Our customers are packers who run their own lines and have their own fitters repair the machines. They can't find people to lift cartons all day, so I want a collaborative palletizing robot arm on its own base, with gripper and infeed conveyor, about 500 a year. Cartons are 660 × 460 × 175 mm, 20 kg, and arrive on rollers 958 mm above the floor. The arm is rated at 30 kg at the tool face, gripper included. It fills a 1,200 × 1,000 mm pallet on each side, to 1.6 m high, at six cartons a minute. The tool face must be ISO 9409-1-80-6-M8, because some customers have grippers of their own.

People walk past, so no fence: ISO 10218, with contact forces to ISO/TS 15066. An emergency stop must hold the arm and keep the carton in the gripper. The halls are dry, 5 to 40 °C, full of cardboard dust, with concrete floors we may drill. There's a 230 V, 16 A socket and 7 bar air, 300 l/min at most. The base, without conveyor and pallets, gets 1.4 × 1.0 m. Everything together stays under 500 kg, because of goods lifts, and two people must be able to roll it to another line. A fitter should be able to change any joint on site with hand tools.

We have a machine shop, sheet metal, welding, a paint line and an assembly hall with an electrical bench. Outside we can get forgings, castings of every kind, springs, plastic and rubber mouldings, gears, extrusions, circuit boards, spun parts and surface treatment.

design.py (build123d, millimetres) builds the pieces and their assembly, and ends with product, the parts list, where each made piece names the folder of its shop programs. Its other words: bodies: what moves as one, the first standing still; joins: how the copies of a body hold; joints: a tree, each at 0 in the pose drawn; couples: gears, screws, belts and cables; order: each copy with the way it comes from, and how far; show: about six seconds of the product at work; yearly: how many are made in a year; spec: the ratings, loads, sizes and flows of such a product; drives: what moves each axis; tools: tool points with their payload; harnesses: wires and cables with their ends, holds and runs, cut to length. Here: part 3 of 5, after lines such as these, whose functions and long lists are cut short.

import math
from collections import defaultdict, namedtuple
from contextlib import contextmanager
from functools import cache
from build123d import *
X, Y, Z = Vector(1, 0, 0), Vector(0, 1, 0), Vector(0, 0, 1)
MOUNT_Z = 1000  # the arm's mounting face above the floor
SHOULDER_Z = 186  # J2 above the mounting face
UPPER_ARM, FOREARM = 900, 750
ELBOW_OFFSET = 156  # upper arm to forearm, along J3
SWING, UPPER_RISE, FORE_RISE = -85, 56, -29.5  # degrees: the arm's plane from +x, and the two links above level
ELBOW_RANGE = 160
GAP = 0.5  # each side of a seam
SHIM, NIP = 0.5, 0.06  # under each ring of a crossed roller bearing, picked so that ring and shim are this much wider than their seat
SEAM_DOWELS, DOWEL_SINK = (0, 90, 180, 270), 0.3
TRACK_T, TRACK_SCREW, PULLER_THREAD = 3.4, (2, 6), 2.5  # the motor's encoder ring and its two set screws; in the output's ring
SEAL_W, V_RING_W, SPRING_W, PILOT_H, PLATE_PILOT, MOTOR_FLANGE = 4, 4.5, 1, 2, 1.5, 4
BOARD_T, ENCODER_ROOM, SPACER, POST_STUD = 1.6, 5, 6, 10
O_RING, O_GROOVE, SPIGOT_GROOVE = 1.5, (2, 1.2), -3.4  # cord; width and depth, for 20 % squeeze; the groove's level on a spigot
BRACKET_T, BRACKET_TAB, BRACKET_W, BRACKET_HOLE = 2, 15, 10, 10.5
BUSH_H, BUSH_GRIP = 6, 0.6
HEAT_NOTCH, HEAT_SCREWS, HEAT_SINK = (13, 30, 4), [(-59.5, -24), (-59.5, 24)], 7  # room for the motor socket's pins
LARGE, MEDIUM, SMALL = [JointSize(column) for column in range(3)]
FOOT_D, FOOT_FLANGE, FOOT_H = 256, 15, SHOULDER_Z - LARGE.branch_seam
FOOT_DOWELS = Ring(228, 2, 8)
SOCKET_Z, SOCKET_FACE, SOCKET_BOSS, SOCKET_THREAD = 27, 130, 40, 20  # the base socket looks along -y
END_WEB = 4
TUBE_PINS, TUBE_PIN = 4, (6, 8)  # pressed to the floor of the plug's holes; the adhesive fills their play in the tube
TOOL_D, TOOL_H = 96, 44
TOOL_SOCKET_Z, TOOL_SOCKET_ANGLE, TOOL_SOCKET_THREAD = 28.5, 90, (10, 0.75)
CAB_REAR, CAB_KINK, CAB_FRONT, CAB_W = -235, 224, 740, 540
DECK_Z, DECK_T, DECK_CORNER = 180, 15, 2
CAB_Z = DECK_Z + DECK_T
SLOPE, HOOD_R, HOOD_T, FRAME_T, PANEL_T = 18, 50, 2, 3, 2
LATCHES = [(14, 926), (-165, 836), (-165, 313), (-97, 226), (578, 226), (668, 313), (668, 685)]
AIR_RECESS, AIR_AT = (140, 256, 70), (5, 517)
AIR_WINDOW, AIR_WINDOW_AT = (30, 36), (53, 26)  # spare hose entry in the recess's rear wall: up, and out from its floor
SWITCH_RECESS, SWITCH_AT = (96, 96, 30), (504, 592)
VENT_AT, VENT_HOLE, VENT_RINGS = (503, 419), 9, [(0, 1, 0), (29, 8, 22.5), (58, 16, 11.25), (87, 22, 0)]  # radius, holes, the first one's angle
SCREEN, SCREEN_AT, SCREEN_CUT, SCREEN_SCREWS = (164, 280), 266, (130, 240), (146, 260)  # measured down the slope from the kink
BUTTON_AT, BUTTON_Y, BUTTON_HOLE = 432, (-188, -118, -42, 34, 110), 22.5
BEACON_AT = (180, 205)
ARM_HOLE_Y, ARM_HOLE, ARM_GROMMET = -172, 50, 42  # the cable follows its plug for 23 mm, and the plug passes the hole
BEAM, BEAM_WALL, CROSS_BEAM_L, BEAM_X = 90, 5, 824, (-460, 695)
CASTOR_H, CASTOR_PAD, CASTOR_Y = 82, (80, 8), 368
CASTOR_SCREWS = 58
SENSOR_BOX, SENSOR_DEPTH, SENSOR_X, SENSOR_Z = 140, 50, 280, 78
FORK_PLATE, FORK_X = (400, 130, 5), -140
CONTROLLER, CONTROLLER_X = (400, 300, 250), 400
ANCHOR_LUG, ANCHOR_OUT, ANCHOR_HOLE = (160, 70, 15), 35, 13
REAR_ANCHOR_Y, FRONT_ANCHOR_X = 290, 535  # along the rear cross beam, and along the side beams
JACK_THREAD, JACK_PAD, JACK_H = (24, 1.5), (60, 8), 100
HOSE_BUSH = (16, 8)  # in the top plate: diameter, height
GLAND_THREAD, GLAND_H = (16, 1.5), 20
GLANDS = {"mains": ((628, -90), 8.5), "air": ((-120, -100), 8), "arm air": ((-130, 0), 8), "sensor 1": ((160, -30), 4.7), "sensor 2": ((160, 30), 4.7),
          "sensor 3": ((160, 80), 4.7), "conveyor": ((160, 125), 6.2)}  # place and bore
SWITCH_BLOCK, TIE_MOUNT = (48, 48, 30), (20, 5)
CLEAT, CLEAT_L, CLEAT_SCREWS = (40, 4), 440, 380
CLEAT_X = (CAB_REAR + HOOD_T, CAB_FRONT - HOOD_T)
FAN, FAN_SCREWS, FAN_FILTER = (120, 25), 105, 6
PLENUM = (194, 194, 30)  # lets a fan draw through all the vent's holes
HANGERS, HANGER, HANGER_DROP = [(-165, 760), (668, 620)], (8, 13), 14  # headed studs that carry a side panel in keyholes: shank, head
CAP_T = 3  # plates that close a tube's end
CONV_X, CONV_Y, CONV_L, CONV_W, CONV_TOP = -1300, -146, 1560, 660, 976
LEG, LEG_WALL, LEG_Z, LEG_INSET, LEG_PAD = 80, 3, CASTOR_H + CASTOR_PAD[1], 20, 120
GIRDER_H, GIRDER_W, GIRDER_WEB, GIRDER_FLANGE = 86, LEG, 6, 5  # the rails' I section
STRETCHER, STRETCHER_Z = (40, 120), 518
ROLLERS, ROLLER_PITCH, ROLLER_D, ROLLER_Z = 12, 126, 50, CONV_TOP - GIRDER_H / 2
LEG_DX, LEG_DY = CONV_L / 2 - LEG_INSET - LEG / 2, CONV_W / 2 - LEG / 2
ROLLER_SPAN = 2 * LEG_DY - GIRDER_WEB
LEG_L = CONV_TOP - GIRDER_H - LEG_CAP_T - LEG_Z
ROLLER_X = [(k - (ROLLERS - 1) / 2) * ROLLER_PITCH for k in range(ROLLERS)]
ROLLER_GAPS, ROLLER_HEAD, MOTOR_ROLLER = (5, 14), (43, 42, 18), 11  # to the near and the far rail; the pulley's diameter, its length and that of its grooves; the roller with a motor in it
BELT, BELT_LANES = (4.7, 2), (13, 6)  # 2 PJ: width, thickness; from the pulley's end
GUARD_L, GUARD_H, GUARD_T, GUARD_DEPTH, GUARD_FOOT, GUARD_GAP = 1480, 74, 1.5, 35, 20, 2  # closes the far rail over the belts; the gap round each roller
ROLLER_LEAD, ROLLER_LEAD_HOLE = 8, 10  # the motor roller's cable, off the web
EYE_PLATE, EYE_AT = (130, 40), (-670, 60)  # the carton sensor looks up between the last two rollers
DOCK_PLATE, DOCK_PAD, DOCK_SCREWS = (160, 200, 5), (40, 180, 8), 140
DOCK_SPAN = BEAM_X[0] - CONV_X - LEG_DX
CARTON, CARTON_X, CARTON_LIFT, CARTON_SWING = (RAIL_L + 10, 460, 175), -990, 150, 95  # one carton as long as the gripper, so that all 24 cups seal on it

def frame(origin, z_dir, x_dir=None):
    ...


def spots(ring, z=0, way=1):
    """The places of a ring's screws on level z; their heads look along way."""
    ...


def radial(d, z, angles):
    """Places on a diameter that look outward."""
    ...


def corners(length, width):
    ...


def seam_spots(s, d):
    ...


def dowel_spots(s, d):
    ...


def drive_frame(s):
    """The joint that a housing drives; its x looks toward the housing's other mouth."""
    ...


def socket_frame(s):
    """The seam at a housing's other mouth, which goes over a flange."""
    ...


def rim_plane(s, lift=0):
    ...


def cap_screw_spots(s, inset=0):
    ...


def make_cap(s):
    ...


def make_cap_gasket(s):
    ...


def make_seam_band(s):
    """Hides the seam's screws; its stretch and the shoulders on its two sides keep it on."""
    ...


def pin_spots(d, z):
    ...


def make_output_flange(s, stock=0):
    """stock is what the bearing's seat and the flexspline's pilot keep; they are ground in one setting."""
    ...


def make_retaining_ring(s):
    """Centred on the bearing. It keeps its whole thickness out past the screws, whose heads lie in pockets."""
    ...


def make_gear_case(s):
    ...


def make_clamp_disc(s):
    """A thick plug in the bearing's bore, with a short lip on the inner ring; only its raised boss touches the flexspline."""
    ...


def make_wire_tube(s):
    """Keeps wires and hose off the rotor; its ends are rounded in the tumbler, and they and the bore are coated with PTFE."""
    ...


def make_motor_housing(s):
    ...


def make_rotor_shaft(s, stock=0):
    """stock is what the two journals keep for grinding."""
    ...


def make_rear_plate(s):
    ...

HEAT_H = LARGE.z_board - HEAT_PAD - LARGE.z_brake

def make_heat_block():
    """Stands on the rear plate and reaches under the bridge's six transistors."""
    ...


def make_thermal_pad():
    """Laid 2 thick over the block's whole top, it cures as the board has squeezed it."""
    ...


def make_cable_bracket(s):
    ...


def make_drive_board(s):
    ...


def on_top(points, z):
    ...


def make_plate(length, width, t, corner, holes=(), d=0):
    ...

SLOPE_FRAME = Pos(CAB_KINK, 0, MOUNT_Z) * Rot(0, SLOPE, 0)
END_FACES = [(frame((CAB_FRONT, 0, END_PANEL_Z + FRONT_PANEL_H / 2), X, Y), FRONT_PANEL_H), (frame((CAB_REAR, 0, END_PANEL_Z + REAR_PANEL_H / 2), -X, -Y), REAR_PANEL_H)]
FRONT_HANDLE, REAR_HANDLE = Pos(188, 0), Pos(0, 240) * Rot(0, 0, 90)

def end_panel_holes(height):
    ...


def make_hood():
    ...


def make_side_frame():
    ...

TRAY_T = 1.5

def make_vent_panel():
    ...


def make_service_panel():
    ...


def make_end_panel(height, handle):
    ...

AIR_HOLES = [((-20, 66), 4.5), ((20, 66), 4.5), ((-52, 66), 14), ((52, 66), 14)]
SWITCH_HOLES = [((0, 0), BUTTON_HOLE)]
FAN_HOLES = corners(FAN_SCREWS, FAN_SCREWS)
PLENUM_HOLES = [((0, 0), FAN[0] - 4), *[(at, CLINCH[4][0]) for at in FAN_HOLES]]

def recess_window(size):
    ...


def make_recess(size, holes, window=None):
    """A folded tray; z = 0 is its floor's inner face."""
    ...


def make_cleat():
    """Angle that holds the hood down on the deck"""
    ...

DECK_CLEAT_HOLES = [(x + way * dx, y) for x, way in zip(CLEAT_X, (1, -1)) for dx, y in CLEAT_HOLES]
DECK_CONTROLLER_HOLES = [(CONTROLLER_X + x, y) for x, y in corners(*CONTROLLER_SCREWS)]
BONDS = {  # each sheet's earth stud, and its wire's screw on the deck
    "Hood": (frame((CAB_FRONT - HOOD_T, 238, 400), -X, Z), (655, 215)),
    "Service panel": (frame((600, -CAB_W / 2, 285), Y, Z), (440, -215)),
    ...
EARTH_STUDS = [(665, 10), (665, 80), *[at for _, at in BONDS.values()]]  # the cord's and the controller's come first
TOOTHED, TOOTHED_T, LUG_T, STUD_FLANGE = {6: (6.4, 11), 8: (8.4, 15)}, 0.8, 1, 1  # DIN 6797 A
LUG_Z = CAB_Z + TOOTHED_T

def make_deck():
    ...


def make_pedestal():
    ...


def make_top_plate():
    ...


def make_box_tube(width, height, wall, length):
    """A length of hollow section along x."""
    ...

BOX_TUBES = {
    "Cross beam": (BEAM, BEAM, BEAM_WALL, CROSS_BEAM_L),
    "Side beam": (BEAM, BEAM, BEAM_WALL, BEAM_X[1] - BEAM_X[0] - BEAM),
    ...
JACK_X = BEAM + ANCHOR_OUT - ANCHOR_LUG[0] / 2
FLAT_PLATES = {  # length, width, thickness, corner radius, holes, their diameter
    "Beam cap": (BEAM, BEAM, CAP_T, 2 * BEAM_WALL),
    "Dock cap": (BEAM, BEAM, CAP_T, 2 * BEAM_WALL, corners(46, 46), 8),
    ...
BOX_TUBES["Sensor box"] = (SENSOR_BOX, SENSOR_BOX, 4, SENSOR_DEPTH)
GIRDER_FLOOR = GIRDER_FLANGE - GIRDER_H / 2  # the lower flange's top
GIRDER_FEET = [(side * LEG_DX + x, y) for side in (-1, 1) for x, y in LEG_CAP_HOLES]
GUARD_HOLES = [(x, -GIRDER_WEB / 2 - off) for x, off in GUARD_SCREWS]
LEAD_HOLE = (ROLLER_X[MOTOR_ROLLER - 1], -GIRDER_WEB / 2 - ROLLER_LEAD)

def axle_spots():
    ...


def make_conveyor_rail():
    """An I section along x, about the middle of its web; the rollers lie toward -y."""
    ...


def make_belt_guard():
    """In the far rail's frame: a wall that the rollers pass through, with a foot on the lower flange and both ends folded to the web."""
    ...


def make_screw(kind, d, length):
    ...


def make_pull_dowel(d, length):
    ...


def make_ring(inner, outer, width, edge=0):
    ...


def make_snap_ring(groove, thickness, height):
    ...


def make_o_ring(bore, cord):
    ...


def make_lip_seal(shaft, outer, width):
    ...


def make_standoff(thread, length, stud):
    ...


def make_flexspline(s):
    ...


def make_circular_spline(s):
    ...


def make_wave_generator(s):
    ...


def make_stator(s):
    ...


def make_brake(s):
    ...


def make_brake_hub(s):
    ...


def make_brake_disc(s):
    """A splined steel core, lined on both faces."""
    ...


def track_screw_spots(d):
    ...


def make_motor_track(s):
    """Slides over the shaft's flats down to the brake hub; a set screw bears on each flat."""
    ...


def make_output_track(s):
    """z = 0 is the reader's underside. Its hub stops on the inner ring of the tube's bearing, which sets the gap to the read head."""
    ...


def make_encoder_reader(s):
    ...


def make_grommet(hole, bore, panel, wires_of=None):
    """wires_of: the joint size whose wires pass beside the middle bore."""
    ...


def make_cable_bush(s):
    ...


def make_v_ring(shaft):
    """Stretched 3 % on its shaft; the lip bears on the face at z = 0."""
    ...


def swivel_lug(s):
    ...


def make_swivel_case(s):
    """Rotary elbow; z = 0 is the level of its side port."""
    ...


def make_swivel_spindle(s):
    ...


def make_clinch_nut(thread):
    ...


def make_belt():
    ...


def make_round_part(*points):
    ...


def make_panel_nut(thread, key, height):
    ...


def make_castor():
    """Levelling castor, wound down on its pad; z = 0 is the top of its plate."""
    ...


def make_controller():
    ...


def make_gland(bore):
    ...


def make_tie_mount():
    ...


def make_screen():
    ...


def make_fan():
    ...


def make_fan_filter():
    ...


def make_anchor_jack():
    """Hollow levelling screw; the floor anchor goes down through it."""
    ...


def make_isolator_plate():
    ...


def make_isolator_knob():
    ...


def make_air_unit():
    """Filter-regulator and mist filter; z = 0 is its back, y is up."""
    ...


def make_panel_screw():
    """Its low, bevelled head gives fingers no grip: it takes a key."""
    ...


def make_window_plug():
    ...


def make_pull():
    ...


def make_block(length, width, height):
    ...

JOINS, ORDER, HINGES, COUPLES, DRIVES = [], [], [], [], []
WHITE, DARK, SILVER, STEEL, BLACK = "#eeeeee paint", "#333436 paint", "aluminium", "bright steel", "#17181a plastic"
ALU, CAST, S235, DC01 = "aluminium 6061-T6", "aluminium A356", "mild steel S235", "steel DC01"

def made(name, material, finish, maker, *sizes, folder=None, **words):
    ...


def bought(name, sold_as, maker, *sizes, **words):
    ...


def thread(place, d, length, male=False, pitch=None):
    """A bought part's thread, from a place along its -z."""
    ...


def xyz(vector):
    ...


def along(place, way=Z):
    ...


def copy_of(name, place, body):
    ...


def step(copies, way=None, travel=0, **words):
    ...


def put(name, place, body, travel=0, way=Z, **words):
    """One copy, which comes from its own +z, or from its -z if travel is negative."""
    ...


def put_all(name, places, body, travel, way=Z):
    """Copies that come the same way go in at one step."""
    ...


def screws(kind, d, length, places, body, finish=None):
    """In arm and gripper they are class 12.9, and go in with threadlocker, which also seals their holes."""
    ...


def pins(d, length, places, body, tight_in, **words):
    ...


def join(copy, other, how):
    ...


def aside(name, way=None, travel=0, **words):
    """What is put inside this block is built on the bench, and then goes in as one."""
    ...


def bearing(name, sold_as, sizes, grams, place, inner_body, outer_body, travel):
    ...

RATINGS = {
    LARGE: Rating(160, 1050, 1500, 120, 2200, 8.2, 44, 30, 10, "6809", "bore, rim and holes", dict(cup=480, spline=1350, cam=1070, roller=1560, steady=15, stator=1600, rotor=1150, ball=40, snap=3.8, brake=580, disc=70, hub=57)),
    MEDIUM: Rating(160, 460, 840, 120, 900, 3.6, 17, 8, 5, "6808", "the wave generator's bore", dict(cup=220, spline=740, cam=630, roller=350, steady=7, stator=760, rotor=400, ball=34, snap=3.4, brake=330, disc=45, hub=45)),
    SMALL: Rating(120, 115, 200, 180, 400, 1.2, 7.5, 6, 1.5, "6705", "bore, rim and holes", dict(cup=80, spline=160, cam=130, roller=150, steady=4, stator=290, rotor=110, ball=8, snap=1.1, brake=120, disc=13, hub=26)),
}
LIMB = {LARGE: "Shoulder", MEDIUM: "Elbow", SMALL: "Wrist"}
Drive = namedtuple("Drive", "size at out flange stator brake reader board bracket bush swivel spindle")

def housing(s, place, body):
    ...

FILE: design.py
def cartridge(axis, s, at, out, fixed, turning):
    """Builds one drive and screws it into its housing. at: the joint's frame on the housing; out: on the output."""
    r, n, spun, grams = RATINGS[s], s.gear, f"{axis} rotor", RATINGS[s].grams
    level = lambda z: at * Pos(0, 0, z)
    gear = f"strain wave reducer, high-torque cup component set {n}, {r.ratio} to 1, {r.to_order} to order"
    motor = f"frameless servo motor {s.stator[0]} x {s.stator[2]}, 48 V {r.watts} W, {r.torque} N m"
    brake_set = f"spring-applied brake {r.brake} N m, 48 V, flat hollow type, with splined hub and lined steel disc"
    encoder = f"dual magnetic ring encoder {s.encoder_d}, motor and absolute output tracks, 5 V"
    steel = dict(material="alloy steel", finish=STEEL)
    rubber = dict(material="rubber NBR", finish="black rubber")
    with aside(f"{axis} drive", -along(at), s.z_bracket + 40):
        flange = put(made(f"Output flange {n}", "steel C45", "blackened steel", make_output_flange, s), out, turning)
        o_ring(s, out, SPIGOT_GROOVE, turning, 40)
        with aside(f"{axis} seal", along(at), 40):
            ring = put(made(f"Retaining ring {n}", "steel C45", "blackened steel", make_retaining_ring, s), at, fixed)
            join(put(bought(f"Output seal {n}", "shaft seal {} x {} x {} NBR".format(*s.seal), make_lip_seal, *s.seal, grams=s.seal[0] / 8, **rubber), level(GAP), fixed, -20), ring, "press")
        # Each shim is picked to its measured ring and seat: the bearing may be 0.12 under its width, and the turned depths 0.1 off.
        for name, sizes, body in (("Inner", (s.roller[0] + 0.5, s.seal[0]), turning), ("Outer", (s.seal[1], s.roller[1] - 0.5), fixed)):
            shim = bought(f"{name} shim {n}", "shim ring {:g} x {:g}, picked from a set of 0.4 to 0.72 in steps of 0.02".format(*sizes), make_ring, *sizes, SHIM, material="spring steel", finish=STEEL)
            put(shim, level(s.z_shim - NIP / 2), body, 40)
        bearing(f"Output bearing {n}", "crossed roller bearing {} x {} x {}, preloaded".format(*s.roller), s.roller, grams["roller"], level(s.z_bearing), turning, fixed, 30)
        case = put(made(f"Gear case {n}", "aluminium 7075-T6", SILVER, make_gear_case, s), at, fixed, 30)
        screws("ISO4762", *s.ring_screws[1:], [at * p for p in spots(s.keepers, s.z_case - s.land, -1)], fixed)  # they keep the bearing clamped while the drive is out of its casting
        put(made(f"Clamp disc {n}", "alloy steel 42CrMo4", "blackened steel", make_clamp_disc, s), out, turning, 50)
        cup = put(bought(f"Flexspline {n}", gear, make_flexspline, s, grams=grams["cup"], **steel), out, turning, 50)
        screws("ISO4762", s.cup_ring.thread, s.cup_screw, [out * p for p in spots(s.cup_ring, s.z_cup + s.boss[1])], turning)
        put(bought(f"Circular spline {n}", gear, make_circular_spline, s, grams=grams["spline"], **steel), at, fixed, 40)
        tube = join(put(made(f"Wire tube {n}", "stainless steel 304", STEEL, make_wire_tube, s), out, turning, 90), flange, "press")
        v_ring = bought(f"V-ring {n}", f"V-ring seal for a {s.tube[0]} shaft, NBR", make_v_ring, s.tube[0], grams=2, **rubber)  # keeps the grease out of the rotor's bore
        join(put(v_ring, level(s.z_cam), turning, 120), tube, "press")
        with aside(f"{axis} motor", along(at), 120):
            shell = put(made(f"Motor housing {n}", ALU, SILVER, make_motor_housing, s), at, fixed)
            sizes = (s.ball[0], s.shaft_seal_d, SEAL_W)
            join(put(bought(f"Input seal {n}", "shaft seal {} x {} x {} NBR".format(*sizes), make_lip_seal, *sizes, grams=4, **rubber), level(s.z_seal) * Rot(180, 0, 0), fixed, 20), shell, "press")
            stator = join(put(bought(f"Stator {n}", motor, make_stator, s, material="laminated steel, potted copper", finish="copper", grams=grams["stator"]), level(s.z_stack), fixed, 60), shell, "glue")
            with aside(spun, along(at), 100):
                shaft = put(made(f"Rotor shaft {n}", "alloy steel 42CrMo4", STEEL, make_rotor_shaft, s), at, spun)
                magnets = bought(f"Rotor {n}", motor, make_ring, s.rotor_bore, s.stator[1] - 1.2, s.stator[2], material="steel ring with neodymium magnets", finish="nickel", grams=grams["rotor"])
                rotor = join(put(magnets, level(s.z_stack), spun, 80), shaft, "glue")
                rings = []
                for z, travel in ((s.z_front, -40), (s.z_ball, 40)):
                    sold_as = "sealed ball bearing {} C3, {} x {} x {}".format(r.ball, *s.ball)
                    rings.append(bearing(f"Rotor bearing {n}", sold_as, s.ball, grams["ball"], level(z), spun, fixed, travel))
                    join(rings[-1][0], shaft, "press")
                # A load that drives the gear backward pushes the wave generator out of the cup. The snap ring takes that thrust, and is picked to leave no end float.
                sold_as = f"snap ring for shafts SW {s.ball[0]}, picked from graded thicknesses of {s.snap_ring[1]} to {s.snap_ring[1] + 0.2:g} in steps of 0.04"
                snap = bought(f"Snap ring {n}", sold_as, make_snap_ring, *s.snap_ring, material="spring steel", finish="blackened steel", grams=grams["snap"])
                join(put(snap, level(s.z_snap), spun, -40), shaft, "snap")
            join(rings[0][1], shell, "glue")  # the front bearing locates the rotor; the rear one slides in its seat against the spring
            spring = bought(f"Wave spring {n}", f"wave spring washer for a {s.ball[1]} bore, 1.6 free", make_ring, s.ball[1] - 3, s.ball[1] - 0.2, SPRING_W, material="spring steel", finish="blackened steel", grams=1)
            put(spring, level(s.z_ball + s.ball[2]), fixed, 40)
            put(made(f"Rear plate {n}", ALU, SILVER, make_rear_plate, s), at, fixed, 50)
            standoffs(s, s.z_reader - s.z_brake, POST_STUD, [at * p for p in spots(s.posts, s.z_brake)], fixed)
            cam = join(put(bought(f"Wave generator {n}", gear, make_wave_generator, s, grams=grams["cam"], **steel), at, spun, -40), shaft, "glue")  # retaining compound fills the play at the flats
        screws("ISO4762", s.spline_ring.thread, s.spline_screw, [at * p for p in spots(s.spline_ring, s.z_wall)], fixed)
        put(bought(f"Brake hub {n}", brake_set, make_brake_hub, s, grams=grams["hub"], **steel), level(s.z_tail), spun, 50)
        brake, _ = step([copy_of(bought(f"Brake {n}", brake_set, make_brake, s, grams=grams["brake"], material="steel, copper coil", finish="zinc steel"), level(s.z_brake), fixed),
                         copy_of(bought(f"Brake disc {n}", brake_set, make_brake_disc, s, grams=grams["disc"], material="steel", finish="dark grey paint"), level(s.z_brake + 1.6), spun)], along(at), 50)
        screws("ISO4762", s.brake_ring.thread, s.brake_screw, [at * p for p in spots(s.brake_ring, s.z_brake + s.brake[1])], fixed)
        track = dict(material="steel with a magnetised track", finish="blackened steel", grams=s.encoder_d / 2)
        (d, length), wall = TRACK_SCREW, (s.encoder_d - s.flats) / 2
        put(bought(f"Motor encoder ring {n}", encoder, make_motor_track, s, threads=[thread(p, d, wall) for p in track_screw_spots(s.encoder_d)], **track), level(s.z_track), spun, 30)
        set_screw = bought(f"Set screw M{d}x{length}", f"ISO4026 M{d}x{length}", make_screw, "ISO4026", d, length)
        put_all(set_screw, [level(s.z_track) * p for p in track_screw_spots(s.flats + 2 * length)], spun, wall + 1)
        with aside(f"{axis} reader", along(at), 30):
            reader = put(bought(f"Encoder reader {n}", encoder, make_encoder_reader, s, material="FR4 on an aluminium collar", finish="#1b3f8f plastic", grams=s.encoder_d / 2), level(s.z_reader), fixed)
            sold_as = "sealed ball bearing, series 67, {} x {} x {}".format(*s.tube_ball)
            join(bearing(f"Tube bearing {n}", sold_as, s.tube_ball, grams["steady"], level(s.z_steady), turning, fixed, 20)[1], reader, "glue")
        standoffs(s, SPACER, SPACER, [at * p for p in spots(s.posts, s.z_reader + BOARD_T)], fixed)
        # The output's ring is pressed on against the flange, through no bearing, and has two threads for a puller.
        join(put(bought(f"Output encoder ring {n}", encoder, make_output_track, s, **track), out * Pos(0, 0, s.z_reader), turning, 30), tube, "press")
        if s.cooled:
            heat_block(level(s.z_brake), fixed)
        board = put(made(f"Drive board {n}", "FR4", "green", make_drive_board, s), level(s.z_board), fixed, 30)
        tops = [at * p for p in spots(s.posts, s.z_board + BOARD_T)]
        screws("ISO4762", s.post_thread, 6, tops[:2], fixed)
        standoffs(s, SPACER, SPACER, tops[2:], fixed)
        bracket = put(made(f"Cable bracket {n}", "stainless steel 304", STEEL, make_cable_bracket, s), level(s.z_bracket), fixed, 20)
        screws("ISO4762", s.post_thread, 6, [p * Pos(0, 0, SPACER + BRACKET_T) for p in tops[2:]], fixed)
        union, brass = "rotary elbow union on two ball bearings, push-in {} mm to a barb for {} mm hose, 10 bar".format(*s.hose), dict(material="brass", finish="nickel")
        swivel = step([copy_of(bought(f"Air swivel {n}", union, make_swivel_case, s, threads=[thread(swivel_lug(s), 3, 4.5)], grams=2 * s.hose[0], **brass), level(s.z_port), fixed),
                       copy_of(bought(f"Air swivel spindle {n}", union, make_swivel_spindle, s, grams=s.hose[1] - 2, **brass), level(s.z_port), turning)], along(at), 30)
        screws("ISO4762", 3, 6, [level(s.z_port) * swivel_lug(s) * Pos(0, 0, BRACKET_T)], fixed)
        sold_as = f"slit rubber cable bush {s.tube_ball[0]}, holes {s.hose[1]} and {s.bundle}"
        bush = join(put(bought(f"Cable bush {n}", sold_as, make_cable_bush, s, grams=4, **rubber), level(s.dish[1]), turning, -40), flange, "press")
        pins(s.dowel, 2 * s.dowel, [at * p for p in spots(s.pin, s.z_seat - s.dowel)], fixed, case)
        o_ring(s, at, s.z_groove, fixed, 200)
    screws("ISO4762", s.mount.thread, s.mount_screw, [at * p for p in spots(s.mount, s.z_case - s.land, -1)], fixed)
    on, moves = (turning, fixed) if s.drive_in_branch else (fixed, turning)
    line = {"type": "hinge", "at": xyz(at.position), "axis": xyz(along(at))}
    bent = UPPER_RISE - FORE_RISE  # the ranges are the arm's own; in the cell the controller also keeps the links off the hood, the gripper and each other
    HINGES.extend([{"name": axis, "on": on, "moves": moves, **line, "range": [bent - ELBOW_RANGE, bent + ELBOW_RANGE] if s is MEDIUM else [-360, 360]}, {"name": spun, "on": fixed, "moves": spun, **line}])
    COUPLES.append({"follows": spun, "drive": axis, "ratio": r.ratio if s.drive_in_branch else -r.ratio, "between": [cam, cup], "unit": True})
    DRIVES.append({"joint": axis, "by": [stator, rotor], "rated": r.rated, "peak": r.peak, "speed": r.speed, "brake": True})
    return Drive(s, at, out, flange, stator, brake, reader, board, bracket, bush, *swivel)


def heat_block(place, body):
    """At 44 A the bridge loses 11 W; vias, pad and block lead that into the motor's case with 23 K.
    Standoffs, reader and the faced block leave a gap of 0.8 to 1.6. The pad is a paste while the board goes on, so it fills any of these without bending the board."""
    block = put(made("Heat block", ALU, SILVER, make_heat_block), place, body, 40)
    screws("ISO4762", 4, 25, [place * p for p in on_top(HEAT_SCREWS, HEAT_H - HEAT_SINK)], body)
    pad = bought("Thermal pad", "form-in-place insulating thermal gap filler, two-part silicone, 4 W/mK", make_thermal_pad, material="silicone rubber", finish="#8fa3b8 rubber", grams=10)
    join(put(pad, place * Pos(0, 0, HEAT_H), body, in_place="poured"), block, "glue")


def o_ring(s, place, groove, body, travel):
    root = round(s.bore - 2 * O_GROOVE[1], 1)
    put(bought(f"O-ring {s.gear}", f"ORING {root}x{O_RING}", make_o_ring, root, O_RING), place * Pos(0, 0, groove + O_GROOVE[0] / 2), body, travel)


def standoffs(s, length, stud, places, body):
    d = s.post_thread
    threads = [thread(Pos(), d, stud, True), thread(Pos(0, 0, length), d, min(length - 1, 7))]
    name = bought(f"Standoff M{d}x{length:g}", f"brass hexagon standoff, male and female, M{d} x {length:g}", make_standoff, d, length, stud, material="brass", finish="brass", grams=length / 6, threads=threads)
    put_all(name, places, body, stud + 1)


def seam_dowels(s, skirt_d, length, seam, body, flange):
    d = s.seam_dowel[0]
    dowel = bought(f"Pull dowel {d}x{length}", f"hardened dowel pin with extraction thread, DIN 7979 D, {d} m6 x {length}", make_pull_dowel, d, length, material="bearing steel", finish=STEEL)
    for pin in put_all(dowel, [seam * p for p in dowel_spots(s, skirt_d - 2 * (DOWEL_SINK + length))], body, length + 1):
        join(pin, flange, "press")


def close_seam(s, seam, body, flange, light=None):
    """Radial dowels and screws through a skirt into its flange, and the band over them; light names one in the link's own colour.
    By friction alone the screws hold 1,750, 1,240 and 260 N m of bending, and half as much again of torque; the dowels clock the seam, and stop a slip within their play."""
    seam_dowels(s, s.band_seat, s.seam_dowel[1], seam, body, flange)
    screws("ISO10642", *s.seam_screws[1:], [seam * p for p in seam_spots(s, s.band_seat)], body)
    name, finish = (light, "#e2e3e4 rubber") if light else (f"{LIMB[s]} band", "black rubber")
    put(made(name, "rubber EPDM", finish, make_seam_band, s, folder=f"{LIMB[s].lower()}_band"), seam, body, in_place="opened")  # it waits on the link, stretched, and is slid into its seat

def close_cap(s, place, body):
    put(made(f"{LIMB[s]} gasket", "foam", "black rubber", make_cap_gasket, s), place * rim_plane(s).location, body, 60, rim_plane(s).to_local_coords(rim_plane(s).origin + Z))
    put(made(f"{LIMB[s]} cap", "PC-ABS", BLACK, make_cap, s), place, body, 60)
    screws("ISO10642", 3, 6, [place * p for p in cap_screw_spots(s)], body, "blackened steel")


def tube_grommet(s, behind, place, body, holder):
    """behind: the size of the joint that the hose and the wires come from."""
    sold_as = f"slit rubber grommet {s.web_hole}, holes {behind.hose[1]} and {behind.bundle}"
    name = bought(f"Grommet {s.gear}", sold_as, make_grommet, s.web_hole, behind.hose[1], END_WEB, behind, material="rubber NBR", finish="black rubber", grams=6)
    GROMMETS.append((join(put(name, place, body, 20), holder, "snap"), place * Pos(0, 0, END_WEB / 2), behind))


def tube_pins(d, place, z, body, plug):
    pins(*TUBE_PIN, [place * p for p in pin_spots(d - 2 * TUBE_PIN[1] - 0.2, z)], body, plug, finish=WHITE)


# ---------------------------------------------------------------- chassis and pedestal
def box_tube(name, place, travel=0, way=Z):
    return put(made(name, S235, WHITE, make_box_tube, *BOX_TUBES[name]), place, "ground", travel, way)


def flat_plate(name, place, travel):
    return put(made(name, S235, WHITE, make_plate, *FLAT_PLATES[name]), place, "ground", travel)


def weld(copy, *others):  # MAG fillet welds
    for other in others:
        join(copy, other, "weld")
    return copy


def castors(points):
    castor = bought("Castor", "levelling castor 50 mm, 250 kg", make_castor, material="aluminium, nylon", finish="#dcdcdc paint", grams=650)
    put_all(castor, on_top(points, CASTOR_H), "ground", 150, X)
    screws("ISO4762", 6, 12, [frame((x + dx, y + dy, CASTOR_H - 5), -Z) for x, y in points for dx, dy in corners(CASTOR_SCREWS, CASTOR_SCREWS)], "ground")


def build_chassis():
    mid, turn = DECK_Z - BEAM / 2, Rot(0, 0, 90)
    rear = box_tube("Cross beam", Pos(BEAM_X[0], 0, mid) * turn)
    sides = [weld(box_tube("Side beam", Pos(sum(BEAM_X) / 2, side * (CAB_W - BEAM) / 2, mid), 120), rear) for side in (-1, 1)]
    front = weld(box_tube("Cross beam", Pos(BEAM_X[1], 0, mid) * turn, 120), *sides)
    for side, beam in zip((-1, 1), sides):
        for name, x, cross in zip(("Dock cap", "Beam cap"), BEAM_X, (rear, front)):
            weld(flat_plate(name, frame((x, side * CROSS_BEAM_L / 2, mid), Y * side, X), 20), cross)
            weld(flat_plate("Castor pad", Pos(x, side * CASTOR_Y, CASTOR_H), -20), cross)
        weld(flat_plate("Fork plate", Pos(FORK_X, side * (CAB_W / 2 + 5), DECK_Z - BEAM - FORK_PLATE[2]), -20), beam)
        box = weld(box_tube("Sensor box", Pos(SENSOR_X, side * (CAB_W + SENSOR_DEPTH) / 2, SENSOR_Z) * turn, 30 * side, X), beam)
        weld(flat_plate("Sensor plate", frame((SENSOR_X, side * (CAB_W / 2 + SENSOR_DEPTH), SENSOR_Z), Y * side, X), 20), box)
    weld(flat_plate("Dock pad", Pos(BEAM_X[0], CONV_Y, DECK_Z), 20), rear)
    deck = weld(put(made("Deck", S235, WHITE, make_deck), Pos(0, 0, DECK_Z), "ground", 30), front, *sides)
    column = weld(put(made("Pedestal", S235, WHITE, make_pedestal), Pos(0, 0, CAB_Z), "ground", 30), deck)
    top = weld(put(made("Top plate", S235, DARK, make_top_plate), Pos(0, 0, MOUNT_Z), "ground", 30), column)
    pins(FOOT_DOWELS.thread, 24, spots(FOOT_DOWELS, MOUNT_Z - 16), "ground", top)
    castors([(x, side * CASTOR_Y) for x in BEAM_X for side in (-1, 1)])
    bush = bought("Hose bush", "rubber bush 16 x 8 for an 8 mm hose", make_ring, 8.2, HOSE_BUSH[0] + BUSH_GRIP, HOSE_BUSH[1], 0.4, material="rubber NBR", finish="black rubber", grams=2)
    join(put(bush, Pos(0, 0, MOUNT_Z - HOSE_BUSH[1]), "ground", 20), top, "press")
    threads = [thread(Pos(0, 0, JACK_H), JACK_THREAD[0], JACK_H / 2, True, JACK_THREAD[1])]
    jack = bought("Anchor jack", "hollow levelling screw M24 x 1.5 with foot, for an M12 anchor", make_anchor_jack, material="steel", finish="zinc steel", grams=420, threads=threads)
    for side, side_beam in zip((-1, 1), sides):
        for root, beam in ((Pos(BEAM_X[0], side * REAR_ANCHOR_Y), rear), (Pos(FRONT_ANCHOR_X, side * (CAB_W - BEAM) / 2) * Rot(0, 0, 90 * side), side_beam)):
            lug = root * Pos((ANCHOR_LUG[0] - BEAM) / 2, 0)
            weld(flat_plate("Anchor lug", lug * Pos(0, 0, DECK_Z - BEAM - ANCHOR_LUG[2]), -20), beam)
            put(jack, lug * Pos(JACK_X, 0), "ground", -30)


# ---------------------------------------------------------------- cabinet
def panel_unit(name, sold_as, finish, place, sheet, maker, *sizes, d=22, pitch=1.5, grams=40):
    """A control that goes through a round hole and is held by its nut."""
    unit = put(bought(name, sold_as, maker, *sizes, material="PA6", finish=finish, grams=grams, threads=[thread(Pos(), d, 14, True, pitch)]), place, "ground", 70)
    nut = bought(f"Panel nut M{d}", f"panel nut M{d} x {pitch}", make_panel_nut, d, d + 6, 5, material="PA6", finish=BLACK, grams=2, threads=[thread(Pos(0, 0, 5), d, 5, False, pitch)])
    put(nut, place * Pos(0, 0, -sheet - 5), "ground", -55)
    return unit


CONTROL_DEPTH = 50
STEM = [(0, -CONTROL_DEPTH), (22, -CONTROL_DEPTH), (22, 0)]
BUTTON = [*STEM, (36, 0), (36, 8, 1), (30, 8), (30, 20, -4), (0, 20)]
CONTROLS = [("Power lamp", "pilot lamp 22 mm, white LED 24 V", "white plastic", [*STEM, (29, 0), (29, 9, -5), (0, 9)]),
            ("Start button", "push button 22 mm, green, 1 NO", "#139a55 plastic", BUTTON),
            ("Reset button", "push button 22 mm, yellow, 1 NO", "#c9bf2a plastic", BUTTON),
            ("Stop button", "push button 22 mm, red, 1 NC", "#a81830 plastic", BUTTON),
            ("Emergency stop", "emergency stop button 22 mm, 2 NC", "#c01428 plastic", [*STEM, (32, 0), (32, 22), (42, 24), (42, 38, -6), (0, 38)])]
CONTROL_PLACES = [SLOPE_FRAME * Pos(BUTTON_AT, y) for y in BUTTON_Y]
BEACON_PLACE, SCREEN_PLACE = Pos(*BEACON_AT, MOUNT_Z), SLOPE_FRAME * Pos(SCREEN_AT, 0)
NEAR_SIDE, FAR_SIDE = frame((0, -CAB_W / 2, 0), -Y, X), frame((0, CAB_W / 2 + PANEL_T, 0), -Y, X)
SWITCH_PLACE, AIR_PLACE = NEAR_SIDE * Pos(*SWITCH_AT, -SWITCH_RECESS[2]), NEAR_SIDE * Pos(*AIR_AT, -AIR_RECESS[2])
TIE_PLACES = [SLOPE_FRAME * Pos(x, y, -HOOD_T) * Rot(180, 0, turn) for x, y, turn in (*[(BUTTON_AT - 55, y - 30, 0) for y in BUTTON_Y], (70, BEACON_AT[1], 90))]
GLAND_OF, STUD_OF, EARTH_SCREWS = {}, {}, []
FAN_PLACES = [frame((VENT_AT[0], side * (CAB_W / 2 - PLENUM[2] - TRAY_T), VENT_AT[1]), -Y * side, X) for side in (-1, 1)]
MAINS_TIES = [frame((SWITCH_AT[0] + 90, -CAB_W / 2, SWITCH_AT[1] + dz), Y, Z) for dz in (30, -30)]  # on the service panel
CONTROLLER_TIE = Pos(CONTROLLER_X + 130, -20, CAB_Z + CONTROLLER[2])
SENSOR_PLACES = [frame((SENSOR_X, side * (CAB_W / 2 + SENSOR_DEPTH + CAP_T), SENSOR_Z), Y * side, X) for side in (-1, 1)]


def toothed_washers(d, places):
    """Their teeth bite through to bare metal."""
    put_all(bought(f"Earth lock washer M{d}", f"toothed lock washer DIN 6797 A {TOOTHED[d][0]}", make_ring, *TOOTHED[d], TOOTHED_T, material="spring steel", finish=STEEL, grams=0.5), places, "ground", 20)


def earth_stud(name, sheet):
    place, shape = BONDS[name][0], ((0, 0), (7.5, 0), (7.5, STUD_FLANGE), (6, STUD_FLANGE), (6, 12), (0, 12))
    stud = bought("Earth stud", "weld stud M6 x 12, ISO 13918 PT", make_round_part, *shape, material=S235, finish="copper", grams=2.3, threads=[thread(Pos(0, 0, 12), 6, 10, True)])
    STUD_OF[name] = join(put(stud, place, "ground", 20), sheet, "weld")
    toothed_washers(6, [place * Pos(0, 0, STUD_FLANGE)])
    put(bought("Nut M6", "ISO4032 M6", make_panel_nut, 6, 10, 5.2), place * Pos(0, 0, STUD_FLANGE + TOOTHED_T + LUG_T), "ground", 15)


def clinch_nuts(d, places, sheet):
    for nut in put_all(bought(f"Clinch nut M{d}", f"CLINCH M{d}", make_clinch_nut, d), places, "ground", 10):
        join(nut, sheet, "press")


def tie_mounts(places, on):
    for mount in put_all(bought("Tie mount", "self-adhesive cable tie mount 20 x 20", make_tie_mount, material="ABS", finish="white plastic", grams=1), places, "ground", 20):
        join(mount, on, "glue")


def sensor(name, place):
    panel_unit(name, "photoelectric sensor M18, diffuse, 300 mm, 24 V", BLACK, place, CAP_T, make_round_part, (0, -36), (18, -36), (18, 0), (26, 0), (26, 6, 1.5), (0, 6), d=18, pitch=1)


def build_cabinet():
    sold_as = ("robot controller, 230 V 3.3 kW in; electronically fused outputs 48 V 36 A (90 A for 2 s), 48 V 3 A and 24 V 5 A; "
               "with 16 A breaker, filter, buffer capacitors, two-channel safety relay, contactors and braking resistor")
    put(bought("Controller", sold_as, make_controller, material="steel", finish="#70747a paint", grams=18000), Pos(CONTROLLER_X, 0, CAB_Z), "ground", 50)
    screws("ISO4762", 8, 16, on_top(DECK_CONTROLLER_HOLES, CAB_Z + 3), "ground")
    toothed_washers(8, on_top(EARTH_STUDS, CAB_Z))
    EARTH_SCREWS.extend(screws("ISO4762", 8, 12, on_top(EARTH_STUDS, LUG_Z + LUG_T), "ground"))  # a ring terminal lies under each head
    for name, (at, bore) in GLANDS.items():
        fitting = bought(f"Gland {bore}", f"cable gland M16 x 1.5 for {bore} mm", make_gland, bore, material="PA6", finish=BLACK, grams=7, threads=[thread(Pos(), GLAND_THREAD[0], 8, True, GLAND_THREAD[1])])
        GLAND_OF[name] = put(fitting, Pos(*at, CAB_Z), "ground", 20)
    for place in SENSOR_PLACES:
        sensor("Pallet sensor", place)
    with aside("cabinet", Z, 850):
        hood = put(made("Hood", DC01, DARK, make_hood), Pos(), "ground")
        clinch_nuts(4, [face * frame((x, y, -HOOD_T), -Z) for face, height in END_FACES for x, y in end_panel_holes(height)], hood)
        for x, turn in zip(CLEAT_X, (0, 180)):
            weld(put(made("Cleat", S235, DARK, make_cleat), Pos(x, 0, CAB_Z) * Rot(0, 0, turn), "ground", -50), hood)
        for y, travel in ((FRAME_T - CAB_W / 2, 20), (CAB_W / 2, -20)):
            side = weld(put(made("Side frame", DC01, DARK, make_side_frame), frame((0, y, 0), -Y, X), "ground", travel), hood)
            clinch_nuts(5, [frame((x, math.copysign(CAB_W / 2 - FRAME_T, y), z), Y * travel) for x, z in LATCHES], side)
        earth_stud("Hood", hood)
        for (name, sold_as, finish, shape), place in zip(CONTROLS, CONTROL_PLACES):
            panel_unit(name, sold_as, finish, place, HOOD_T, make_round_part, *shape)
        panel_unit("Status lamp", "dome signal lamp 50 mm, three colours, 24 V", "#bfc2c6 plastic", BEACON_PLACE, HOOD_T, make_round_part, *STEM, (50, 0), (50, 42, -20), (0, 42))
        panel, holes = "touch panel 12 inch, 24 V", [frame((x, y, 0), -Z) for x, y in corners(*SCREEN_SCREWS)]
        step([copy_of(bought("Screen case", panel, make_screen, material="ABS", finish=BLACK, grams=1100, threads=[thread(p, 4, 6.5) for p in holes]), SCREEN_PLACE, "ground"),
              copy_of(bought("Screen glass", panel, make_block, SCREEN[0] - 13, SCREEN[1] - 13, 1, material="glass", finish="white plastic", grams=100), SCREEN_PLACE * Pos(0, 0, 7), "ground")], along(SCREEN_PLACE), 50)
        join("Screen glass-1", "Screen case-1", "glue")
        screws("ISO7380", 4, 8, [SCREEN_PLACE * p * Pos(0, 0, HOOD_T) for p in holes], "ground")
        grommet = bought("Hood grommet", f"slit rubber grommet {ARM_HOLE} x {ARM_GROMMET}", make_grommet, ARM_HOLE, ARM_GROMMET, HOOD_T, material="rubber NBR", finish="black rubber", grams=5)
        join(put(grommet, Pos(0, ARM_HOLE_Y, MOUNT_Z - HOOD_T), "ground", 20), hood, "snap")
        tie_mounts(TIE_PLACES, hood)
    for way, holes in ((-1, DECK_CLEAT_HOLES[:2]), (1, DECK_CLEAT_HOLES[2:])):  # through the end openings
        step([copy_of("Cap screw M8x16", place, "ground") for place in on_top(holes, CAB_Z + CLEAT[1])], path=[[0, 0, 100], [150 * way, 0, 0]])


def fit_fan(place, panel):
    """The near fan blows in and the far one out: 60 m3/h, which carry off 200 W with 10 K."""
    with aside(f"{panel} plenum", along(place), 20):
        plenum = put(made("Fan plenum", DC01, WHITE, make_recess, PLENUM, PLENUM_HOLES), place * frame((0, 0, -TRAY_T), -Z, X), "ground")
        clinch_nuts(4, [place * frame((x, y, -TRAY_T), -Z) for x, y in FAN_HOLES], plenum)
    weld(plenum, panel)
    put(bought("Fan", "axial fan 120 x 120 x 25, 24 V 5 W", make_fan, material="PBT", finish=BLACK, grams=160), place, "ground", 20)
    put(bought("Fan filter", "finger guard with filter mat for a 120 fan", make_fan_filter, material="ABS", finish=BLACK, grams=35), place * Pos(0, 0, FAN[1]), "ground", 20)
    screws("ISO7380", 4, 35, [place * p for p in on_top(FAN_HOLES, FAN[1] + FAN_FILTER)], "ground")


def hangers(side, panel):
    (shank, head), neck = HANGER, FRAME_T + 0.5
    shape = ((0, 0), (shank, 0), (shank, neck), (head, neck, 0.5), (head, neck + 2, 0.5), (0, neck + 2))
    stud = bought("Panel hanger", "headed weld stud 8 x 5.5", make_round_part, *shape, material=S235, finish=WHITE, grams=2)
    for copy in put_all(stud, [frame((x, side * CAB_W / 2, z), -Y * side) for x, z in HANGERS], "ground", 10):
        weld(copy, panel)


def close_cabinet():
    with aside("near side", path=[[0, 0, HANGER_DROP], [0, -120, 0]]):
        panel = put(made("Service panel", DC01, WHITE, make_service_panel), NEAR_SIDE, "ground")
        recess = weld(put(made("Air recess", DC01, WHITE, make_recess, AIR_RECESS, AIR_HOLES, AIR_WINDOW), AIR_PLACE, "ground", -20), panel)
        weld(put(made("Switch recess", DC01, WHITE, make_recess, SWITCH_RECESS, SWITCH_HOLES), SWITCH_PLACE, "ground", -20), panel)
        hangers(-1, panel)
        for bridge in put_all(bought("Tie bridge", "weld-on cable tie bridge 20 x 20", make_tie_mount, material=S235, finish=WHITE, grams=6), MAINS_TIES, "ground", 20):
            weld(bridge, panel)
        fit_fan(FAN_PLACES[0], panel)
        earth_stud("Service panel", panel)
        plug = bought("Window plug", "rectangular blind grommet 30 x 36", make_window_plug, material="rubber EPDM", finish="black rubber", grams=4)
        join(put(plug, AIR_PLACE * recess_window(AIR_RECESS), "ground", 15), recess, "snap")
        isolator = "rotary isolator switch, 2 poles, 230 V 25 A, shrouded terminals"
        panel_unit("Isolator", isolator, "#e0b020 plastic", SWITCH_PLACE, TRAY_T, make_isolator_plate, grams=50)
        put(bought("Isolator block", isolator, make_block, *SWITCH_BLOCK, material="PA6", finish=BLACK, grams=90), SWITCH_PLACE * Pos(0, 0, -CONTROL_DEPTH - SWITCH_BLOCK[2]), "ground", -40)
        put(bought("Isolator knob", isolator, make_isolator_knob, material="PA6", finish="#d01818 plastic", grams=25), SWITCH_PLACE, "ground", 40)
        unit, holes = AIR_PLACE * Pos(0, AIR_HOLES[0][0][1]), [frame((x, 0, 0), -Z) for x in (-20, 20)]
        put(bought("Air unit", "air filter-regulator with shut-off, mist filter and gauge, G1/4, 10 bar, set to 7", make_air_unit, material="aluminium", finish=SILVER, grams=600, threads=[thread(p, 4, 8) for p in holes]), unit, "ground", 90)
        screws("ISO7380", 4, 8, [unit * p * Pos(0, 0, TRAY_T) for p in holes], "ground")
    with aside("far side", path=[[0, 0, HANGER_DROP], [0, 80, 0]]):
        panel = put(made("Vent panel", DC01, WHITE, make_vent_panel), FAR_SIDE, "ground")
        hangers(1, panel)
        fit_fan(FAN_PLACES[1], panel)
        earth_stud("Vent panel", panel)
    latch = bought("Panel screw", "panel screw M5 x 8, low oval head with hexagon socket", make_panel_screw, material="steel", finish=BLACK, grams=5, threads=[thread(Pos(), 5, 8, True)])
    put_all(latch, [frame((x, side * (CAB_W / 2 + PANEL_T), z), Y * side, X) for side in (-1, 1) for x, z in LATCHES], "ground", 12)
    for name, (face, height), handle in zip(("Front panel", "Rear panel"), END_FACES, (FRONT_HANDLE, REAR_HANDLE)):
        with aside(name.lower(), along(face), 30):
            panel = put(made(name, DC01, WHITE, make_end_panel, height, handle), face, "ground")
            earth_stud(name, panel)
        screws("ISO7380", 4, 8, [face * p for p in on_top(end_panel_holes(height), PANEL_T)], "ground")
        join(put(bought("Flush pull", "snap-in flush pull 120 x 34", make_pull, material="ABS", finish="#9a9da2 plastic", grams=18), face * handle * Pos(0, 0, PANEL_T), "ground", 30), panel, "snap")


# ---------------------------------------------------------------- conveyor
EYE_PLACE = Pos(*EYE_AT, LEG_Z + LEG_L - LEG / 2 + CAP_T)
LEG_TIES = [frame((CONV_X + LEG_DX - 15, CONV_Y + CONV_W / 2, z), Y, X) for z in (700, 480, 290)]
CHASSIS_TIES = [frame((BEAM_X[0], 150, DECK_Z), Z, Y), frame((-160, 105, DECK_Z), -Z, Y), frame((30, 105, DECK_Z), -Z, Y)]


def lay_rail(place, travel, way):
    rail = put(made("Conveyor rail", "aluminium 6063-T6", SILVER, make_conveyor_rail), place, "ground", travel, way)
    screws("ISO7380", 8, 12, [place * p for p in on_top(GIRDER_FEET, GIRDER_FLOOR)], "ground")
    return rail


def build_rollers(at):
    """One has a motor in it, and a belt leads from each to the next. The belts run shut in between the far rail's flanges, its web and the guard."""
    (near, far), (pulley, width, grooves), ends, heads = ROLLER_GAPS, ROLLER_HEAD, [frame((0, 0, 0), -Z), Pos(0, 0, ROLLER_SPAN)], {}
    length, collar = ROLLER_SPAN - near - far, width - grooves
    near_rail, far_rail = (at * Rot(0, 0, turn) * Pos(0, LEG_DY, ROLLER_Z) for turn in (180, 0))
    lay_rail(near_rail, 30, Z)
    for k, x in enumerate(ROLLER_X, 1):
        name, kind = ("Motor roller", "motor roller 24 V 40 W with gearbox and driver,") if k == MOTOR_ROLLER else ("Roller", "conveyor roller on ball bearings,")
        roller, place, body = f"{kind} {ROLLER_D} x {length}, poly-V head, tapped axle", at * frame((x, -ROLLER_SPAN / 2, ROLLER_Z), Y), f"roller {k}"
        axle = bought(f"{name} axle", roller, make_round_part, (8, 0), (14, 0), (14, ROLLER_SPAN), (8, ROLLER_SPAN), (8, ROLLER_SPAN - 16), (0, ROLLER_SPAN - 16), (0, 16), (8, 16),
                      material="steel", finish=STEEL, grams=690, threads=[thread(p, 8, 16) for p in ends])
        shell = bought(name, roller, make_ring, 14.1, ROLLER_D, length - width, 1, material="steel", finish="chrome", grams=1850 if k == MOTOR_ROLLER else 1050)
        head = bought(f"{name} pulley", roller, make_round_part, (14.1, 0), (ROLLER_D, 0), (ROLLER_D, collar), (pulley, collar), (pulley, width - 2), (pulley + 4, width - 2), (pulley + 4, width), (14.1, width),
                      material="PA6", finish=BLACK, grams=50)
        axle, shell, heads[k] = step([copy_of(axle, place, "ground"), copy_of(shell, place * Pos(0, 0, near), body), copy_of(head, place * Pos(0, 0, near + length - width), body)], Y, 60)
        screws("ISO10642", 8, 20, [near_rail * axle_spots()[-k]], "ground")
        HINGES.append({"name": body, "type": "hinge", "on": "ground", "moves": body, "at": xyz(place.position), "axis": [0, 1, 0]})
        if k == MOTOR_ROLLER:  # 0.5 m/s and 60 N; a 20 kg carton and the idle rollers ask 20
            DRIVES.append({"joint": body, "by": [axle, shell], "rated": 1.5, "peak": 3.5, "speed": 1150})
    with aside("belt guard", Y, 60):
        guard = put(made("Belt guard", DC01, "#c4c6c9 paint", make_belt_guard), far_rail, "ground")
        clinch_nuts(4, [far_rail * p for p in on_top(GUARD_HOLES, GIRDER_FLOOR + GUARD_T)], guard)
    belt = bought("Roller belt", "elastic poly-V belt 2 PJ 386", make_belt, material="rubber", finish="black rubber", grams=5)
    for k in range(1, ROLLERS):
        place = at * Pos(ROLLER_X[k] - ROLLER_PITCH / 2, ROLLER_SPAN / 2 - far - BELT_LANES[k % 2], ROLLER_Z)
        led, leader = (k, k + 1) if k < MOTOR_ROLLER else (k + 1, k)
        copy = put(belt, place, "ground", in_place="threaded")  # each is looped over its two rollers as they go in
        COUPLES.append({"follows": f"roller {led}", "drive": f"roller {leader}", "between": [heads[led], heads[leader]], "belt": copy})
    rail = lay_rail(far_rail, 60, Y)
    screws("ISO10642", 8, 20, [far_rail * p for p in axle_spots()], "ground")
    screws("ISO7380", 4, 10, [far_rail * frame((x, y, -GIRDER_H / 2), -Z) for x, y in GUARD_HOLES], "ground")
    grommet = bought("Rail grommet", "slit rubber grommet 10 x 6", make_grommet, ROLLER_LEAD_HOLE, GLANDS["conveyor"][1], GIRDER_FLANGE, material="rubber NBR", finish="black rubber", grams=1)
    join(put(grommet, far_rail * Pos(*LEAD_HOLE, -GIRDER_H / 2), "ground", -20), rail, "snap")


def build_conveyor():
    at, turn, low = Pos(CONV_X, CONV_Y), Rot(0, 0, 90), DECK_Z - LEG / 2
    with aside("conveyor", -X, 100):
        legs = {}
        for i in (-1, 1):
            with aside(f"conveyor {'head' if i > 0 else 'tail'}", X, 100 * (i > 0)):
                leg = lambda j, travel: box_tube("Conveyor leg", at * Pos(i * LEG_DX, j * LEG_DY, LEG_Z + LEG_L / 2) * Rot(0, 90, 0), travel, Y)
                legs[i, -1] = leg(-1, 0)
                ties = [weld(box_tube("Conveyor tie", at * Pos(i * LEG_DX, 0, z) * turn, 50, X), legs[i, -1]) for z in (low, LEG_Z + LEG_L - LEG)]
                legs[i, 1] = weld(leg(1, 50), *ties)
            if i < 0:
                bars = [(j, box_tube(name, at * Pos(0, j * LEG_DY, z), 50, X)) for j in (-1, 1) for name, z in (("Conveyor sill", low + LEG / 2), ("Conveyor stretcher", STRETCHER_Z))]
        for j, bar in bars:
            weld(bar, legs[-1, j], legs[1, j])
        for (i, j), leg in legs.items():
            weld(flat_plate("Leg pad", at * Pos(i * LEG_DX, j * LEG_DY, CASTOR_H), -20), leg)
            weld(flat_plate("Leg cap", at * Pos(i * LEG_DX, j * LEG_DY, LEG_Z + LEG_L) * Rot(0, 0, 90 - 90 * j), 20), leg)
        castors([(CONV_X + x, CONV_Y + y) for x, y in corners(2 * LEG_DX, 2 * LEG_DY)])
        weld(flat_plate("Dock pad", at * Pos(LEG_DX, 0, DECK_Z), 20), ties[0])
        weld(flat_plate("Eye plate", EYE_PLACE * Pos((EYE_PLATE[0] - EYE_PLATE[1]) / 2, 0, -CAP_T), 20), ties[1])
        sensor("Carton sensor", EYE_PLACE)
        tie_mounts(LEG_TIES, legs[1, 1])
        build_rollers(at)
    tie_mounts(CHASSIS_TIES[:1], "Cross beam-1")
    tie_mounts(CHASSIS_TIES[1:], "Deck-1")
    dock = Pos(BEAM_X[0] - DOCK_SPAN / 2, CONV_Y, DECK_Z + DOCK_PAD[2])
    flat_plate("Dock plate", dock, 20)
    screws("ISO4762", 6, 12, [dock * p for p in on_top(corners(DOCK_SPAN, DOCK_SCREWS), DOCK_PLATE[2])], "ground")
    put(bought("Carton", "packed carton", make_block, *CARTON, material="card", finish="#d9b98c paint", grams=20000, prop=True), Pos(CARTON_X, CONV_Y, ROLLER_Z + ROLLER_D / 2), "carton", 30)
    HINGES.append({"name": "carton", "type": "turn-slide", "on": "ground", "moves": "carton", "at": [0, 0, MOUNT_Z], "axis": [0, 0, 1],
                   "range": {"slide": [0, CARTON_LIFT], "turn": [0, CARTON_SWING]}, "after": {"carton.slide": CARTON_LIFT}, "loose": True})


# ---------------------------------------------------------------- arm
ARM = Pos(0, 0, MOUNT_Z + SHOULDER_Z) * Rot(0, 0, SWING)  # x reaches out, y runs along J2
UPPER_WAY, FORE_WAY = X.rotate(Axis.Y, -UPPER_RISE), X.rotate(Axis.Y, -FORE_RISE)
WRIST_STEP = SMALL.barrel_seam + SMALL.branch_seam
AT_SHOULDER = -Y * (LARGE.barrel_seam + LARGE.branch_seam)
AT_ELBOW = AT_SHOULDER + UPPER_WAY * UPPER_ARM
AT_WRIST = AT_ELBOW + Y * ELBOW_OFFSET + FORE_WAY * FOREARM
HOUSINGS = [ARM * place for place in (frame((0, 0, 0), Y, -Z), frame(AT_SHOULDER, -UPPER_WAY, Y), frame(AT_ELBOW, -Y, -UPPER_WAY), frame(AT_WRIST, -Y, -FORE_WAY),
                                      frame(AT_WRIST + Y * WRIST_STEP, -X, -Y), frame(AT_WRIST + (X + Y) * WRIST_STEP, Z, -X))]
SIZE_OF = [LARGE, LARGE, MEDIUM, SMALL, SMALL, SMALL]
LINKS = ["base", "upper arm", "upper arm", "forearm", "wrist 1", "wrist 2"]  # the body that each housing belongs to
DRIVE_AT = [place * drive_frame(s) for place, s in zip(HOUSINGS, SIZE_OF)]
SOCKET_AT = [place * socket_frame(s) for place, s in zip(HOUSINGS, SIZE_OF)]
FOOT_SEAM = Pos(0, 0, MOUNT_Z + FOOT_H)
BEND_SEAM = ARM * frame(AT_ELBOW + Y * MEDIUM.barrel_seam, -Y, FORE_WAY)
TOOL_SEAM = Pos(DRIVE_AT[5].position)
TOOL_FACE = TOOL_SEAM * Pos(0, 0, -TOOL_H)
BASE_SOCKET = frame((0, -SOCKET_FACE, MOUNT_Z + SOCKET_Z), -Y, X)
TOOL_SOCKET = TOOL_SEAM * radial(TOOL_D, -TOOL_SOCKET_Z, [TOOL_SOCKET_ANGLE])[0]
AXES, GROMMETS = [], []


def module(k, out, turning):
    """Housing k with its drive."""
    housing(SIZE_OF[k], HOUSINGS[k], LINKS[k])
    AXES.append(cartridge(f"J{k + 1}", SIZE_OF[k], DRIVE_AT[k], out, LINKS[k], turning))
